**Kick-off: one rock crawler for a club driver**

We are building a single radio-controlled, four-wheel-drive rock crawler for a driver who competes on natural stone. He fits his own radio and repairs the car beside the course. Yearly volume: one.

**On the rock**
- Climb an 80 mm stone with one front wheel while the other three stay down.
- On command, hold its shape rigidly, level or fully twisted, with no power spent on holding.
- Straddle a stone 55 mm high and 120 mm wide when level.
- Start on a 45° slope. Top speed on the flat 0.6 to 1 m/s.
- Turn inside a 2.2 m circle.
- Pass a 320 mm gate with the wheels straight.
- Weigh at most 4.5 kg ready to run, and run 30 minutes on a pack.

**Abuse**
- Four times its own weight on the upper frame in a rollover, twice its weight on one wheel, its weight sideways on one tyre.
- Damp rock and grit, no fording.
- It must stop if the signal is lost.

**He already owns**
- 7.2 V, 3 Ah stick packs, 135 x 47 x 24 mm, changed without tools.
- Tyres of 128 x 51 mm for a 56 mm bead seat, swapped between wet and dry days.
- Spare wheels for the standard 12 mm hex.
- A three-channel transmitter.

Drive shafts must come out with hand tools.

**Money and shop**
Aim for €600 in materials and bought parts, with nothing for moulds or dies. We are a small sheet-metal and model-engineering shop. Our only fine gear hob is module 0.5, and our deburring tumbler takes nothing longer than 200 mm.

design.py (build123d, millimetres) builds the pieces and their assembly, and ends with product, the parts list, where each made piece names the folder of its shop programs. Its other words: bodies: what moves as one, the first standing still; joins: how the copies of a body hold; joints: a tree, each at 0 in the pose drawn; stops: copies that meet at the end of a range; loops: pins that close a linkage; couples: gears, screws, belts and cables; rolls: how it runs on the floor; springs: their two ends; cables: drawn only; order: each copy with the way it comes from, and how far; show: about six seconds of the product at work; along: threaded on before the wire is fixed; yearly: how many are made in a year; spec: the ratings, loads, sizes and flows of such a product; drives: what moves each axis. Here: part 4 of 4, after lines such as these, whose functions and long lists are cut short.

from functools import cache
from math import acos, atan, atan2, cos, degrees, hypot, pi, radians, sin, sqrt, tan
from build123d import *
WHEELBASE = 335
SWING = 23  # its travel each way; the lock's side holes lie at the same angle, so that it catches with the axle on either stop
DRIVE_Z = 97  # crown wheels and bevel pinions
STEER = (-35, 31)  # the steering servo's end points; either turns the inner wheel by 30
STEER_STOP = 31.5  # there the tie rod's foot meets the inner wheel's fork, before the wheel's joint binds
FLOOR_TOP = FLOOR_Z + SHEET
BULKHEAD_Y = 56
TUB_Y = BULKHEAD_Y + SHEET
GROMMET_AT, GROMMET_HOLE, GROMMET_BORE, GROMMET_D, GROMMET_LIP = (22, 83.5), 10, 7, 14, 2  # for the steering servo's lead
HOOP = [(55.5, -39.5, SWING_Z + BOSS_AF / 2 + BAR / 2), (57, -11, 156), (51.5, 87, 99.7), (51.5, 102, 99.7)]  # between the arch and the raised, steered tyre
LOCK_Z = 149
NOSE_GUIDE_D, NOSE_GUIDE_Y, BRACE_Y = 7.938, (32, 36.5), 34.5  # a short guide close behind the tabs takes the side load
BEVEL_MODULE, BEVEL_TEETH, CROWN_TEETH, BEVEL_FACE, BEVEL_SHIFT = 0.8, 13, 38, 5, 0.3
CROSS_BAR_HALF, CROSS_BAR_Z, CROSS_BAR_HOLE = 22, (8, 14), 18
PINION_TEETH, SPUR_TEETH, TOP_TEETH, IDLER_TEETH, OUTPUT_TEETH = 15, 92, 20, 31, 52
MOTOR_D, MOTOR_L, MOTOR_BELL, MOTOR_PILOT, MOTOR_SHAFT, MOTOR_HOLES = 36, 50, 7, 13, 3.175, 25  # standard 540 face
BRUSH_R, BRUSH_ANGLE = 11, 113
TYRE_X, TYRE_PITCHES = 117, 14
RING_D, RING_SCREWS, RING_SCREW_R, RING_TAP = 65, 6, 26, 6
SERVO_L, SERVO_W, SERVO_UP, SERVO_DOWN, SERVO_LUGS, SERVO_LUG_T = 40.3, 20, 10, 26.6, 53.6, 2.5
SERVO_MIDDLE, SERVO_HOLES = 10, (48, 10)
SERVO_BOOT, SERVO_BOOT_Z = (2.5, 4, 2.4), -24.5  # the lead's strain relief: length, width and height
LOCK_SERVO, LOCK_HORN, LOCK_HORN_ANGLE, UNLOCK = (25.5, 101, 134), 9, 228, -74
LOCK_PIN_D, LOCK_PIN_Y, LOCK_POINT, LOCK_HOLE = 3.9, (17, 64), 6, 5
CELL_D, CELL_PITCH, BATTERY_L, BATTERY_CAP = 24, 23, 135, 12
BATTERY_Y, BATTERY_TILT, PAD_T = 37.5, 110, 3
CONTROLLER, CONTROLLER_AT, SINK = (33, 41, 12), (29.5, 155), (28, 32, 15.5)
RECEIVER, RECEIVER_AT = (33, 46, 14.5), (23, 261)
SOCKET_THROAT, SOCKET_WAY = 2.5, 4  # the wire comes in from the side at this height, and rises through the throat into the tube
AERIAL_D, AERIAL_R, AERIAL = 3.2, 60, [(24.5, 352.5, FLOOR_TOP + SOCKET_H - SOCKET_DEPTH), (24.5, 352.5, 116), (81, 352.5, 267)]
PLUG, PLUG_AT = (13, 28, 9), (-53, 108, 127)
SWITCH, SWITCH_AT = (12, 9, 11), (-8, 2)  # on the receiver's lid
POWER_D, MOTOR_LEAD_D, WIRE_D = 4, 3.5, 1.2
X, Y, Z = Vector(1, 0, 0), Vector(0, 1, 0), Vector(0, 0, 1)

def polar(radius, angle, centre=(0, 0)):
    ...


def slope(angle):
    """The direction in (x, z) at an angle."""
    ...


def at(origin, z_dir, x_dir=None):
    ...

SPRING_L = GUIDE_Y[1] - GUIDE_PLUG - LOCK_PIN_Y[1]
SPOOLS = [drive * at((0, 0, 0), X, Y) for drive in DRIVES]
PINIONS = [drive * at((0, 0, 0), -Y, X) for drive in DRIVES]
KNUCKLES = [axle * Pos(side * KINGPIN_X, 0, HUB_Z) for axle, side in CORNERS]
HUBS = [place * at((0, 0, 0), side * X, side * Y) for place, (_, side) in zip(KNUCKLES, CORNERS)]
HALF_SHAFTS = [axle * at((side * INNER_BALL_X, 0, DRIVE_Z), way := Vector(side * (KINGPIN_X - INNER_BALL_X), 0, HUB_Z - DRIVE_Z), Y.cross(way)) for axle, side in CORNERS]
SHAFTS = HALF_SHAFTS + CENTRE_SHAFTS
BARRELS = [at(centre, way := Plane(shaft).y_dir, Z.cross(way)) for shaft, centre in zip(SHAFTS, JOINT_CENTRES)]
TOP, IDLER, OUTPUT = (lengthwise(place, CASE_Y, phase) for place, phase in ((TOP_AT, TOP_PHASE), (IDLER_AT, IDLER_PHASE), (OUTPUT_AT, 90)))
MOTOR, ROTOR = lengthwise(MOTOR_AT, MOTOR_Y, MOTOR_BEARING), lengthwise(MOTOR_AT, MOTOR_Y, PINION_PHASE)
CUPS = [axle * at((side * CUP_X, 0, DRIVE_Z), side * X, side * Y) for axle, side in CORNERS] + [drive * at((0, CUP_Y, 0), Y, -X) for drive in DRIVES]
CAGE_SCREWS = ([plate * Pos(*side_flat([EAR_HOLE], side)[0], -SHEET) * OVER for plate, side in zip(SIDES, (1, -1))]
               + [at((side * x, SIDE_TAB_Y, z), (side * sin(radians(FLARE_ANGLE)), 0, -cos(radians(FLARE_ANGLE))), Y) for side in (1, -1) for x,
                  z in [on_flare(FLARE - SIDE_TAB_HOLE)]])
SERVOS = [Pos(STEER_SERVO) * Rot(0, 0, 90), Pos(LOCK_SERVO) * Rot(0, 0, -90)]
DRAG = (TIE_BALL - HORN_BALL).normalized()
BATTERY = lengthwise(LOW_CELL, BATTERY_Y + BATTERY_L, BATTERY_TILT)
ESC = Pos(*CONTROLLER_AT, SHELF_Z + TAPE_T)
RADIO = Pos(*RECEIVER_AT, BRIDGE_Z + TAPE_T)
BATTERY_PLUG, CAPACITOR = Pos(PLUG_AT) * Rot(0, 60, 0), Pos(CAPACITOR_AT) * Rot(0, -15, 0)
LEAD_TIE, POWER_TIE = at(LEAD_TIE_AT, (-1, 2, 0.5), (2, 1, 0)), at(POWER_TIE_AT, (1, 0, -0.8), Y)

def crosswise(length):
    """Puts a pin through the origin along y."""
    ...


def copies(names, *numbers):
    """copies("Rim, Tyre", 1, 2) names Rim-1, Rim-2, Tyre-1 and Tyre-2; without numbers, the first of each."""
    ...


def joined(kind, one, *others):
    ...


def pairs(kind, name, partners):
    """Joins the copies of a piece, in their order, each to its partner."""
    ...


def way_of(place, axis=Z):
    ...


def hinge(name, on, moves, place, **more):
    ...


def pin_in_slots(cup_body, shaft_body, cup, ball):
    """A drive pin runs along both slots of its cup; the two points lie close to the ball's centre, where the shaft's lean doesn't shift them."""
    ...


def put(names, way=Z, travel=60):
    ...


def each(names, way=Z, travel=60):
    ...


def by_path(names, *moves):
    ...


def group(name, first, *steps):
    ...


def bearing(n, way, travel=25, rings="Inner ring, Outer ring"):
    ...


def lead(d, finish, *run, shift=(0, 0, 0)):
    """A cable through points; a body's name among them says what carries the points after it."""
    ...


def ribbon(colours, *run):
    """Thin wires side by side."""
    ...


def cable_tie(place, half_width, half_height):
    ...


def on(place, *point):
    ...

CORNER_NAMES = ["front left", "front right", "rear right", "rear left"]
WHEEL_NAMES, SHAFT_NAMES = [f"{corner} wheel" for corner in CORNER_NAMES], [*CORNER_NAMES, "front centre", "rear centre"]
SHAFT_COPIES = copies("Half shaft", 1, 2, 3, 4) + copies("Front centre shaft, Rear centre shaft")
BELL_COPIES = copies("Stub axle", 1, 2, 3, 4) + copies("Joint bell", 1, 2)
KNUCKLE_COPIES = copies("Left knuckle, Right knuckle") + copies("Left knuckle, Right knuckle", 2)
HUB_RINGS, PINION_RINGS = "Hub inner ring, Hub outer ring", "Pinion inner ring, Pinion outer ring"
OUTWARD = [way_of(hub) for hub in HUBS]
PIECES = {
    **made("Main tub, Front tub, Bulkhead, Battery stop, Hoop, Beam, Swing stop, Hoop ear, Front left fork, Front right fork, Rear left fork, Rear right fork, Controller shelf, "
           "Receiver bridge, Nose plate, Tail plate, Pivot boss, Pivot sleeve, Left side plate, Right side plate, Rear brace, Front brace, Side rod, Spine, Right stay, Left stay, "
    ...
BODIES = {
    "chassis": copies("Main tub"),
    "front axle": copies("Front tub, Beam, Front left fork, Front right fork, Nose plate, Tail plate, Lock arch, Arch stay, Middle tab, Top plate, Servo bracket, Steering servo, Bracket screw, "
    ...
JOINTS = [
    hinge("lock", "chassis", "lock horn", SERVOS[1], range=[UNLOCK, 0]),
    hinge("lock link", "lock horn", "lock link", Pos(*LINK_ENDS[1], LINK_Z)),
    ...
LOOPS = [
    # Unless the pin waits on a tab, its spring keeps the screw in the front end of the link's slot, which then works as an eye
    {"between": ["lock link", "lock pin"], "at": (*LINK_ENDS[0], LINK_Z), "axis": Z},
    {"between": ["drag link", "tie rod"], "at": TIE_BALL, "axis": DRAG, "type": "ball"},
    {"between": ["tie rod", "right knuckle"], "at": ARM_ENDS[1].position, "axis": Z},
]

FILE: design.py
COUPLES = [
    {"follows": "idler", "drive": "drive", "ratio": -OUTPUT_TEETH / IDLER_TEETH, "between": copies("Idler, Output gear")},
    {"follows": "top shaft", "drive": "idler", "ratio": -IDLER_TEETH / TOP_TEETH, "between": copies("Top shaft, Idler")},
    {"follows": "motor", "drive": "top shaft", "ratio": -SPUR_TEETH / PINION_TEETH, "between": copies("Motor pinion, Spur gear")},
]
for k, (end, carrier) in enumerate((("front", "front axle"), ("rear", "chassis"))):
    pinion, spool = f"{end} pinion", f"{end} spool"
    BODIES[pinion] = copies("Bevel pinion, Pinion inner ring, Bearing spacer", k + 1) + copies("Pinion shim", 2 * k + 1, 2 * k + 2) + copies("Inner ring, Drive cup, Cup pin", 5 + k)
    BODIES[spool] = (copies("Spool, Crown wheel", k + 1) + copies("Crown screw", *range(4 * k + 1, 4 * k + 5))
                     + copies("Inner ring, Spool shim, Drive cup, Cup pin", 2 * k + 1, 2 * k + 2))
    JOINTS += [hinge(pinion, carrier, pinion, PINIONS[k]), hinge(spool, carrier, spool, SPOOLS[k])]
    COUPLES += [{"follows": spool, "drive": pinion, "ratio": -BEVEL_TEETH / CROWN_TEETH, "between": copies("Crown wheel, Bevel pinion", k + 1)}]
for k, wheel in enumerate(WHEEL_NAMES):
    BODIES[wheel] = (copies("Stub axle, Joint pin, Hex pin, Wheel hex, Rim, Tyre, Outer bead ring, Inner bead ring, Wheel nut", k + 1)
                     + copies("Hub inner ring, Tyre foam", 2 * k + 1, 2 * k + 2) + copies("Ring screw", *range(2 * RING_SCREWS * k + 1, 2 * RING_SCREWS * (k + 1) + 1)))
    JOINTS += [hinge(wheel, ("left knuckle", "right knuckle", "chassis", "chassis")[k], wheel, at(HUBS[k].position, X))]
# Each of the six shafts hangs in a pin-and-barrel joint at one end, and slides in a cup at the other.
for k, (name, bell_body, cup_body) in enumerate(zip(SHAFT_NAMES, WHEEL_NAMES + ["output"] * 2, ["front spool"] * 2 + ["rear spool"] * 2 + ["front pinion", "rear pinion"])):
    barrel, shaft = f"{name} barrel", f"{name} shaft"
    BODIES[barrel], BODIES[shaft] = copies("Joint barrel", k + 1), [SHAFT_COPIES[k], f"Drive pin-{k + 1}"]
    JOINTS += [hinge(barrel, bell_body, barrel, BARRELS[k] * crosswise(0)), hinge(shaft, barrel, shaft, BARRELS[k])]
    LOOPS += pin_in_slots(cup_body, shaft, CUPS[k], SHAFTS[k])

JOINS = [
    # TIG welds of the chassis, the front frame and the cage
    *joined("weld", "Main tub-1", "Bulkhead-1", "Hoop-1", "Beam-2", "Battery stop-1", "Controller shelf-1", "Receiver bridge-1", "Aerial socket-1", "Strap bar-1"),
    *joined("weld", "Bulkhead-1", "Pivot sleeve-1", "Hoop-1", "Battery toe-1"),
    *joined("weld", "Hoop-1", "Pivot boss-1", *copies("Swing stop, Hoop ear", 1, 2)),
    *joined("weld", "Beam-2", *copies("Rear left fork, Rear right fork")),
    *joined("weld", "Front tub-1", *copies("Beam, Nose plate, Tail plate, Servo bracket, Lock arch, Arch stay")),
    *joined("weld", "Beam-1", *copies("Front left fork, Front right fork")),
    *joined("weld", "Lock arch-1", "Arch stay-1", "Middle tab-1", *copies("Side tab", 1, 2)),
    *joined("weld", "Left side plate-1", *copies("Rear brace, Side rod, Left stay")),
    *joined("weld", "Right side plate-1", "Rear brace-1", "Side rod-2", "Right stay-1"),
    *joined("weld", "Front brace-1", "Spine-1", "Nose guide-1", *copies("Side rod", 1, 2)),
    *joined("weld", "Spine-1", *copies("Lock guide, Front stay, Rear stay")),
    *joined("weld", "Servo cradle-1", *copies("Left stay, Front stay, Rear stay")),
    ["Front stay-1", "Side rod-1", "weld"], ["Pin lug-1", "Lock pin-1", "weld"], ["Tie lug-1", "Tie rod-1", "weld"], ["Bracket nut-1", "Servo bracket-1", "weld"],
    ["Pivot bush-1", "Pivot boss-1", "press"], ["Pivot bush-2", "Pivot sleeve-1", "press"], ["Guide bush-1", "Nose guide-1", "press"],
    *pairs("press", "Drive pin", SHAFT_COPIES), *pairs("press", "Joint pin", BELL_COPIES), *pairs("clamp", "Tyre", copies("Rim", 1, 2, 3, 4)),
    *pairs("press", "Dowel", [half for half in ("Lower housing-1", "Lower housing-2", "Rear case-1") for _ in range(2)]),
    # Only the hubs hang on their bearings' fit: the other bearings lie between shoulders. The inserts are melted in, not pressed
    *pairs("press", "Hub inner ring", [stub for stub in BELL_COPIES[:4] for _ in range(2)]),
    *[join for name in ("Hub outer ring", "Kingpin insert") for join in pairs("press", name, [knuckle for knuckle in KNUCKLE_COPIES for _ in range(2)])],
    *joined("press", "Upper housing-1", *copies("Plate insert", 1, 2)), ["Aerial cap-1", "Aerial tube-1", "press"],
    # Tape holds the radio gear and the pad, shrink film the battery's caps, and the strap closes by hook and loop
    *joined("glue", "Foam tape-1", "Controller shelf-1", "Controller case-1"), *joined("glue", "Foam tape-2", "Receiver bridge-1", "Receiver case-1"),
    *joined("glue", "Battery-1", *copies("Battery cap", 1, 2)), ["Battery pad-1", "Main tub-1", "glue"], ["Edge trim-1", "Bulkhead-1", "glue"],
    ["Switch-1", "Receiver case-1", "glue"],
    *joined("tie", "Strap-1", "Battery-1", "Strap bar-1"),
]


def final_drive(k):
    """Built on the bench: both shafts are meshed, and laid into the lower half together."""
    n, end, across_way, inward = k + 1, ("front", "rear")[k], way_of(SPOOLS[k]), -way_of(PINIONS[k])
    return [group(f"{end} pinion shaft", f"Bevel pinion-{n}", put(f"Pinion shim-{2 * k + 1}", inward, 25), bearing(n, inward, rings=PINION_RINGS),
                  put(f"Bearing spacer-{n}", inward, 25), bearing(5 + k, inward), put(f"Pinion shim-{2 * k + 2}", inward, 25)),
            group(f"{end} gears", f"Spool-{n}", put(f"Crown wheel-{n}", across_way), put(copies("Crown screw", *range(4 * k + 1, 4 * k + 5)), across_way, 35),
                  put(f"Spool shim-{2 * k + 1}", across_way, 25), put(f"Spool shim-{2 * k + 2}", -across_way, 25),
                  bearing(2 * k + 1, across_way), bearing(2 * k + 2, -across_way), by_path(f"@{end} pinion shaft", across_way * 3, inward * 30)),
            group(f"{end} final drive", f"Lower housing-{n}", put(copies("Dowel", 2 * k + 1, 2 * k + 2), Z, 20), put(f"@{end} gears"), put(f"Upper housing-{n}"),
                  put(copies("Housing screw", *range(4 * k + 1, 4 * k + 5)), -Z), *cup_on(5 + k), *(cup_on(3) + cup_on(4) if k else [put(copies("Plate insert", 1, 2), Z, 20)]))]


def cup_on(n, *moves):
    return [by_path(f"Drive cup-{n}", way_of(CUPS[n - 1]) * 8, *moves) if moves else put(f"Drive cup-{n}", way_of(CUPS[n - 1]), 20), put(f"Cup pin-{n}", Z, 30)]


def shaft_group(k):
    n, pin_way = k + 1, way_of(BARRELS[k])
    return group(f"{SHAFT_NAMES[k]} shaft", SHAFT_COPIES[k], put(copies("Drive pin, Joint barrel", n), pin_way, 20), put(BELL_COPIES[k], (OUTWARD + [Y, -Y])[k], 20),
                 put(f"Joint pin-{n}", Z, 20))


def corner_groups(k):
    return [shaft_group(k), group(f"{CORNER_NAMES[k]} hub", KNUCKLE_COPIES[k], put(f"Kingpin insert-{2 * k + 1}", Z, 20), put(f"Kingpin insert-{2 * k + 2}", -Z, 20),
                                  bearing(2 * k + 1, -OUTWARD[k], rings=HUB_RINGS), bearing(2 * k + 2, OUTWARD[k], rings=HUB_RINGS))]


def corner_steps(k):
    """The half shaft is dipped under the fork's top lug, and threaded through the tub's side."""
    out, middle, dip = OUTWARD[k], way_of(KNUCKLES[k], Y), 2.5
    dipped = way_of(HALF_SHAFTS[k]).rotate(Axis((0, 0, 0), Z.cross(out)), dip)
    return [{**by_path(f"@{CORNER_NAMES[k]} shaft", out * 5, dipped * 26, middle * 30, Z * -60), "turn": {"at": HALF_SHAFTS[k].position, "axis": Z.cross(out), "angle": dip}},
            put(f"@{CORNER_NAMES[k]} hub", out),
            *[put(f"{name}-{2 * k + 1 + low}", Z * (1 - 2 * low), 30) for low in (0, 1) for name in ("Kingpin bush", "Kingpin screw")],
            put(f"Hex pin-{k + 1}", Z, 20), put(f"Wheel hex-{k + 1}", out, 25)]


def wheel_steps(k):
    n, out, screws = k + 1, OUTWARD[k], 2 * RING_SCREWS * k + 1
    return [group(f"{CORNER_NAMES[k]} tyre", f"Tyre-{n}", put(f"Tyre foam-{2 * n}", out), put(f"Tyre foam-{2 * n - 1}", out)),
            group(f"{CORNER_NAMES[k]} beadlock", f"Rim-{n}", put(f"@{CORNER_NAMES[k]} tyre", out), put(f"Outer bead ring-{n}", out, 30),
                  put(copies("Ring screw", *range(screws, screws + RING_SCREWS)), out, 30),
                  put(f"Inner bead ring-{n}", -out, 30), put(copies("Ring screw", *range(screws + RING_SCREWS, screws + 2 * RING_SCREWS)), -out, 30)),
            put(f"@{CORNER_NAMES[k]} beadlock", out), put(f"Wheel nut-{n}", out, 40)]


# Gears, cups, joints, the lock pin and the tabs' holes are greased. Screws that go into metal without a locking nut get threadlocker, and pressed pins retaining compound.
ORDER = [
    # The chassis is welded, and takes its pivot bushes
    {"put": ["Main tub-1"]}, put("Bulkhead-1", -Y), put("Pivot sleeve-1"), put("Hoop-1"), put("Pivot boss-1", -Y), put("Swing stop-1", -X, 30), put("Swing stop-2", X, 30),
    put(copies("Hoop ear", 1, 2)), put("Beam-2", -Z), put(copies("Rear left fork, Rear right fork"), -Z),
    put(copies("Battery stop, Strap bar, Controller shelf, Receiver bridge, Aerial socket")), put("Battery toe-1", -Z, 30),
    put("Pivot bush-1", Y, 20), put("Pivot bush-2", -Y, 20), put("Edge trim-1", slope(BATTERY_TILT), 40), put("Grommet-1", -Y, 15),
    # The front axle is built complete, and hung in from below; the tabs are tacked on a fixture that holds a pin in each hole
    *final_drive(0), *corner_groups(0), *corner_groups(1),
    group("steering link", "Turnbuckle-1", put(copies("Ball end, Ball stud", 1), -DRAG, 20), put(copies("Ball end, Ball stud", 2), DRAG, 20)),
    group("tie bar", "Tie rod-1", put("Tie lug-1"), put("@steering link", Y, 20), put("Stud nut-2", -Y, 20)),
    group("bracket", "Servo bracket-1", put("Bracket nut-1", -Z, 5)),
    group("front module", "Front tub-1", put("Beam-1", -Z), put(copies("Front left fork, Front right fork"), -Z), put(copies("Nose plate, Tail plate")), put("@bracket"),
          put("Lock arch-1"), put("Arch stay-1", -Y), put(["Middle tab-1", *copies("Side tab", 1, 2)], -Y),
          by_path("@front final drive", Z * 12, -Y * 2.4, Z * 5, -Y * 60), put(copies("Foot screw", 1, 2, 3, 4), -Z, 30), *cup_on(1, -Y * 20, Z * 60), *cup_on(2, Z * 60),
          put("Large washer-1"), put("Top screw-1"), *corner_steps(0), *corner_steps(1),
          put(copies("Steering servo, Steering servo output"), Y), put("Top plate-1", Y), put(copies("Plate screw", 1, 2), Z, 12),
          put(["Bracket screw-1", *copies("Servo screw", 1, 2)]), put(copies("Servo nut", 1, 2), -Z, 15),
          put("@tie bar"), put(copies("Arm screw", 1, 2), -Z), put("Steering horn-1"), put(["Horn screw-1", "Stud nut-1"])),
    put("@front module", -Z, 130), put("Nose screw-1", -Y, 30), put("Tail screw-1", Y, 30),
    # The drive line goes in from front to rear
    shaft_group(4), shaft_group(5),
    group("transfer case", "Rear case-1", put(copies("Case nut", 1, 2, 3), Y, 30), put(copies("Dowel", 5, 6), -Y, 20),
          *[bearing(n, -Y) for n in (8, 10, 12)], *each(copies("Output gear, Idler, Top shaft"), -Y),
          *[bearing(n, -Y, 40) for n in (7, 9, 11)], put("Front case-1", -Y), put("Spur pin-1", way_of(TOP, Y), 30), put(copies("Case spacer", 1, 2, 3), -Y, 30),
          put("Motor plate-1", -Y), put(copies("Case screw", 1, 2, 3), -Y),
          put(copies("Motor can, Motor end bell, Motor rotor"), Y, 70), put(copies("Motor screw", 1, 2), -Y, 30), put("Spur gear-1", -Y, 30), put("Spur nut-1", -Y, 30),
          put("Motor pinion-1", -Y, 30), put("Set screw-1", way_of(ROTOR, X), 30), put("@front centre shaft", -Y), put("Cup pin-7", X, 40)),
    by_path("@transfer case", Y * 9, Z * 10, -X * 12, Z * 80), put(copies("Foot screw", 9, 10, 11, 12), -Z, 30), by_path("@rear centre shaft", Y * 72, Z * 60),
    by_path("Cup pin-8", X * 14, Y * 6, Z * 60),
    *final_drive(1), by_path("@rear final drive", Y * 9, Z * 60), put(copies("Foot screw", 5, 6, 7, 8), -Z, 30),
    *corner_groups(2), *corner_groups(3), *corner_steps(2), *corner_steps(3),
    put(copies("Arm shim", 1, 2), -Y, 20), put(copies("Toe screw", 1, 2), Z, 30), put(copies("Arm washer", 1, 2), -Z, 30), put(copies("Arm nut", 1, 2), -Z, 30),
    # Radio gear
    put(["Battery pad-1", *copies("Foam tape", 1, 2)], Z, 80), put(copies("Controller case, Controller board, Heat sink, Controller lamp"), Z, 80),
    group("aerial", "Aerial tube-1", put("Aerial cap-1", Vector(AERIAL[2]) - Vector(AERIAL[1]), 20)), put("@aerial"), put("Aerial screw-1", Y, 30),
    # The cage is welded aside, with a mandrel in the lock's guides to line them up; it takes the lock servo, and is screwed on
    group("cage", "Left side plate-1", put("Rear brace-1", -X), put("Right side plate-1", -X), put("Right stay-1", X), put("Side rod-1", -X, 30), put("Side rod-2", X, 30),
          put("Front brace-1", -Y), put("Spine-1"),
          put(copies("Lock guide, Nose guide")), put("Front stay-1"), put("Rear stay-1", Y, 30), put("Servo cradle-1"), put("Left stay-1"),
          put("Lock pin-1", -Y, 100), put("Pin lug-1", Z, 20), put("Guide bush-1", -Y, 25), put("Lock spring-1", Y, 50), put("Guide screw-1", Y, 20),
          put(copies("Lock servo, Lock servo output")), put(copies("Cradle screw", 1, 2, 3, 4)), put("Lock horn-1"), put("Horn screw-2"), put(copies("Jam nut", 1, 2)),
          put("Lock link-1"), put(copies("Link screw", 1, 2))),
    by_path("@cage", Y * 11, Z * 90),
    *[step for n, place in enumerate(CAGE_SCREWS, 1)
      for step in (put(f"Cage screw-{n}", way_of(place), 20), *[by_path(f"Cage {part}-{n}", way_of(place) * -6, Z * 60) for part in ("washer", "nut")])],
    put(copies("Receiver case, Receiver board, Crystal")), put("Switch-1"), by_path(["Battery-1", *copies("Battery cap", 1, 2)], slope(BATTERY_TILT) * 3.4, Z * 90),
    {"put": ["Strap-1"], "in_place": "threaded"}, put(["Battery plug-1", "Capacitor-1"]),
    *[step for k in range(4) for step in wheel_steps(k)],
]

# Supply rails
#   7.2 V, 15 A at most: battery with its fuse, plug (pulled to stop everything), controller; red and black, 2.5 mm2. The capacitor lies across the controller's input.
#   Motor, 7 A at stall: from the controller's 40 A bridge, which also brakes; blue and yellow, 1.5 mm2.
#   6 V, 5 A: the controller's servo supply, through its three-core lead to the receiver. The switch only turns the controller on, and carries no load.
#   The battery's leads leave the side of its cap, behind all that swings
#   The steering servo's lead leaves the axle close to the swing axis, and bows across to a grommet in the bulkhead: the swing lengthens that span from 24 to 28,
#   and the bow is 36 long.
#   The aerial wire runs from the receiver through a sleeve into the socket, and up the tube to its cap.
#   Steering servo (2.5 A at stall) on channel 1, throttle on channel 2, lock servo (1.2 A at stall) on channel 3; each servo has its own potentiometer.
RED, ORANGE, BROWN, BLUE, YELLOW, WHITE = "#d0322a", "#e8842a", "#5a2d16", "#5b8fd6", "#e0c22a", "#ececec"
SOCKETS = [on(RADIO, RECEIVER[0] / 2 - 5, 5 + 3.4 * k - RECEIVER[1] / 2, RECEIVER[2] + 4.5) for k in range(3)]
BRUSHES = [on(MOTOR, *polar(BRUSH_R, BRUSH_ANGLE + turn), -MOTOR_L - 1) for turn in (0, 180)]
SERVO_LEADS = [on(servo, SERVO_MIDDLE - SERVO_L / 2 - SERVO_BOOT[0], 0, SERVO_BOOT_Z) for servo in SERVOS]
PACK_LEADS = [on(BATTERY, along_pack, CELL_D / 2, BATTERY_L - back) for along_pack, back in ((2, 4), (6, 8.5))]
SLEEVE = [(46.5, 346, 101), (42, 348.5, 93), (36, 351.3, 83.5), (31, AERIAL[0][1], FLOOR_TOP + SOCKET_WAY + 0.3), (AERIAL[0][0] + 2, AERIAL[0][1], FLOOR_TOP + SOCKET_WAY)]
MAST = FilletPolyline(*AERIAL, radius=AERIAL_R).wire()
CABLES = [
    lead(POWER_D, RED, PACK_LEADS[0], (-44, 41.5, 96), (-48, 42, 108), (-46.5, 46, 122), (-46, 55, 133), (-51, 72, 134), on(BATTERY_PLUG, -3, -PLUG[1] / 2 - 8, 0),
         on(BATTERY_PLUG, -3, -PLUG[1] / 2, 0)),
    lead(POWER_D, "black", PACK_LEADS[1], (-44, 46, 99.5), (-47, 47, 109), (-45, 51.5, 120), (-45.5, 60, 127), (-49, 73, 126), on(BATTERY_PLUG, 3, -PLUG[1] / 2 - 8, 0),
         on(BATTERY_PLUG, 3, -PLUG[1] / 2, 0)),
    lead(POWER_D, RED, on(BATTERY_PLUG, -3, PLUG[1] / 2, 0), on(BATTERY_PLUG, -3, PLUG[1] / 2 + 6, 0), (-47, 144, 136), (-32, 156, 142), (-13, 161, 138), (3, 161, 124),
         (6, 161, 107), on(ESC, -CONTROLLER[0] / 2, 6, 9)),
    lead(POWER_D, "black", on(BATTERY_PLUG, 3, PLUG[1] / 2, 0), on(BATTERY_PLUG, 3, PLUG[1] / 2 + 6, 0), (-45, 144, 130), (-32, 160, 137), (-13, 167, 134), (3, 167, 122),
         (6, 167, 107), on(ESC, -CONTROLLER[0] / 2, 12, 9)),
    lead(MOTOR_LEAD_D, BLUE, on(ESC, 15, -5, CONTROLLER[2]), (46, 151, 118), (43, 164, 133), on(LEAD_TIE, -MOTOR_LEAD_D / 2, 0, 0), (16, 215, 151), (12, 238, 152), (-6, 254, 151),
         (-15, 256, 128), (-16, 248, 105), BRUSHES[0]),
    lead(MOTOR_LEAD_D, YELLOW, on(ESC, 15, 5, CONTROLLER[2]), (47, 161, 118), (45, 171, 133), on(LEAD_TIE, MOTOR_LEAD_D / 2, 0, 0), (20, 216, 152), (16, 239, 155), (-4, 254, 156),
         (-22, 256, 137), (-33, 248, 116), BRUSHES[1]),
    *ribbon((BROWN, RED, ORANGE), "front axle", SERVO_LEADS[0], (28, 0, 88.5), (27, -6, 83), (28, 0, 77), (29, 18, 76.5), (27, 31, 77.5), (19, 35.5, 81), (12, 40, 84),
            "chassis", (GROMMET_AT[0], BULKHEAD_Y - GROMMET_LIP, GROMMET_AT[1]), (GROMMET_AT[0], TUB_Y + 5, GROMMET_AT[1]), (29, 76, 86), (39, 92, 95), (45, 118, 102), (51, 137, 108),
            (52, 175, 110), (45, 210, 119), (37, 236, 133), SOCKETS[0] + Z * 5, SOCKETS[0]),
    *ribbon(("black", RED, WHITE), on(ESC, 8, CONTROLLER[1] / 2, 8), (38, 184, 101), (40, 200, 118), (33, 218, 123), (33, 238, 136), SOCKETS[1] + Z * 6, SOCKETS[1]),
    *ribbon(("black", RED, BLUE), SERVO_LEADS[1], (26, 120, 111), (34, 130, 121), (35, 160, 123), (38, 195, 128), (42, 215, 123),
            (40, 228, 125), (39, 240, 136), SOCKETS[2] + Z * 7, SOCKETS[2]),
    *ribbon((RED, "black"), on(ESC, -2, CONTROLLER[1] / 2, 8), (29, 182, 103), (28, 192, 122), (22, 212, 131),
            on(RADIO, SWITCH_AT[0], SWITCH_AT[1] - SWITCH[1] / 2 - 8, RECEIVER[2] + 5), on(RADIO, SWITCH_AT[0], SWITCH_AT[1] - SWITCH[1] / 2, RECEIVER[2] + 5)),
    *ribbon((RED, "black"), on(ESC, -11, -17, CONTROLLER[2]), (18, 137, 116), (8, 145, 127), (-5, 156, 130), on(CAPACITOR, 0, 0, -5), CAPACITOR.position),
    cable_tie(LEAD_TIE, 4.2, 2.4),  # round the motor leads
    cable_tie(POWER_TIE, 8, 4.5),  # holds the capacitor's leads to the power leads, ahead of the spur; the capacitor has no other mount
    cable_tie(Pos(AERIAL[0][0] - 2, AERIAL[0][1] + 0.5, DRIVE_Z + CROSS_BAR_Z[1] + 0.7), 4.8, 3.4),  # steadies the aerial tube at the housing's cross bar
    lead(AERIAL_D, "#b8e02c", *SLEEVE),
    lead(1, "black", on(RADIO, 8, RECEIVER[1] / 2, 8), (32, 294, 114), (33, 315, 112), (36, 333, 114), (43, 341, 114), (47.5, 344.5, 107), *SLEEVE,
         *[MAST.position_at(k / 20) for k in range(21)]),
]

SHOW = [(-360, 0, 0, 0, 1), (-360, 0, 0, UNLOCK, 0.3), (-540, 0, -SWING, UNLOCK, 0.8), (-720, 0, SWING, UNLOCK, 1), (-720, 0, SWING, 0, 0.3),
        (-900, STEER[1], SWING, 0, 0.7), (-1080, STEER[0], SWING, 0, 0.9), (-1080, 0, SWING, UNLOCK, 0.4), (-1260, 0, 0, UNLOCK, 0.6), (-1260, 0, 0, 0, 0.3)]

product = {
    "name": "Rock crawler with a lockable swinging front axle",
    "yearly": 1,
    "pieces": PIECES,
    "bodies": BODIES,
    "joins": JOINS,
    "joints": JOINTS,
    "loops": LOOPS,
    "couples": COUPLES,
    "springs": [{"copy": "Lock spring-1", "from": ["lock pin", (0, LOCK_PIN_Y[1], LOCK_Z)], "to": ["chassis", (0, LOCK_PIN_Y[1] + SPRING_L, LOCK_Z)]}],
    "stops": [{"joint": "swing", "at": way * SWING, "between": ["Front tub-1", f"Swing stop-{n}"]} for n, way in ((1, -1), (2, 1))]
             + [{"joint": f"{side} kingpin", "at": way * STEER_STOP, "between": ["Tie rod-1", f"Front {side} fork-1"]} for side, way in (("left", 1), ("right", -1))],
    "rolls": {"along": -Y, "wheels": [[WHEEL_NAMES[k], f"Tyre-{k + 1}"] for k in (2, 3)], "driven_by": WHEEL_NAMES[3]},
    # The drive is rated at the centre shafts, 15.9 : 1 from the motor; the wheels turn at 46.6 : 1.
    "drives": [{"joint": "drive", "by": copies("Motor can, Motor rotor"), "rated": 0.65, "peak": 1.15, "speed": 2000},
               {"joint": "steering", "by": copies("Steering servo, Steering servo output"), "rated": 0.45, "peak": 1.4, "speed": 350},
               {"joint": "lock", "by": copies("Lock servo, Lock servo output"), "rated": 0.17, "peak": 0.5, "speed": 350}],
    "cables": CABLES,
    "order": ORDER,
    "show": [{"move": {"drive": drive, "steering": steering, "swing": swing, "lock": lock}, "seconds": seconds} for drive, steering, swing, lock, seconds in SHOW],
    # Loads: the locked axle with one wheel in the air, doubled for a bounce; the car landing on its hoop with four times its weight, and on one wheel with twice;
    # its weight sideways on one tyre.
    "spec": {"size": [465, 285, None], "grams": 3600, "volts": 7.2,
             "loads": [{"joint": "swing", "newton_metres": 4.5},
                       {"on": "Nose guide-1", "newtons": 70, "way": -X, "at": (0, NOSE_GUIDE_Y[0], LOCK_Z)},
                       {"on": "Hoop-1", "newtons": 150, "way": -Z, "at": (HOOP[1][0], -6, 151)},
                       {"on": "Rim-1", "newtons": 75, "way": Z, "at": (TYRE_X, 0, 0)},
                       {"on": "Rim-4", "newtons": 38, "way": -X, "at": (TYRE_X, WHEELBASE, 0)}]},
}
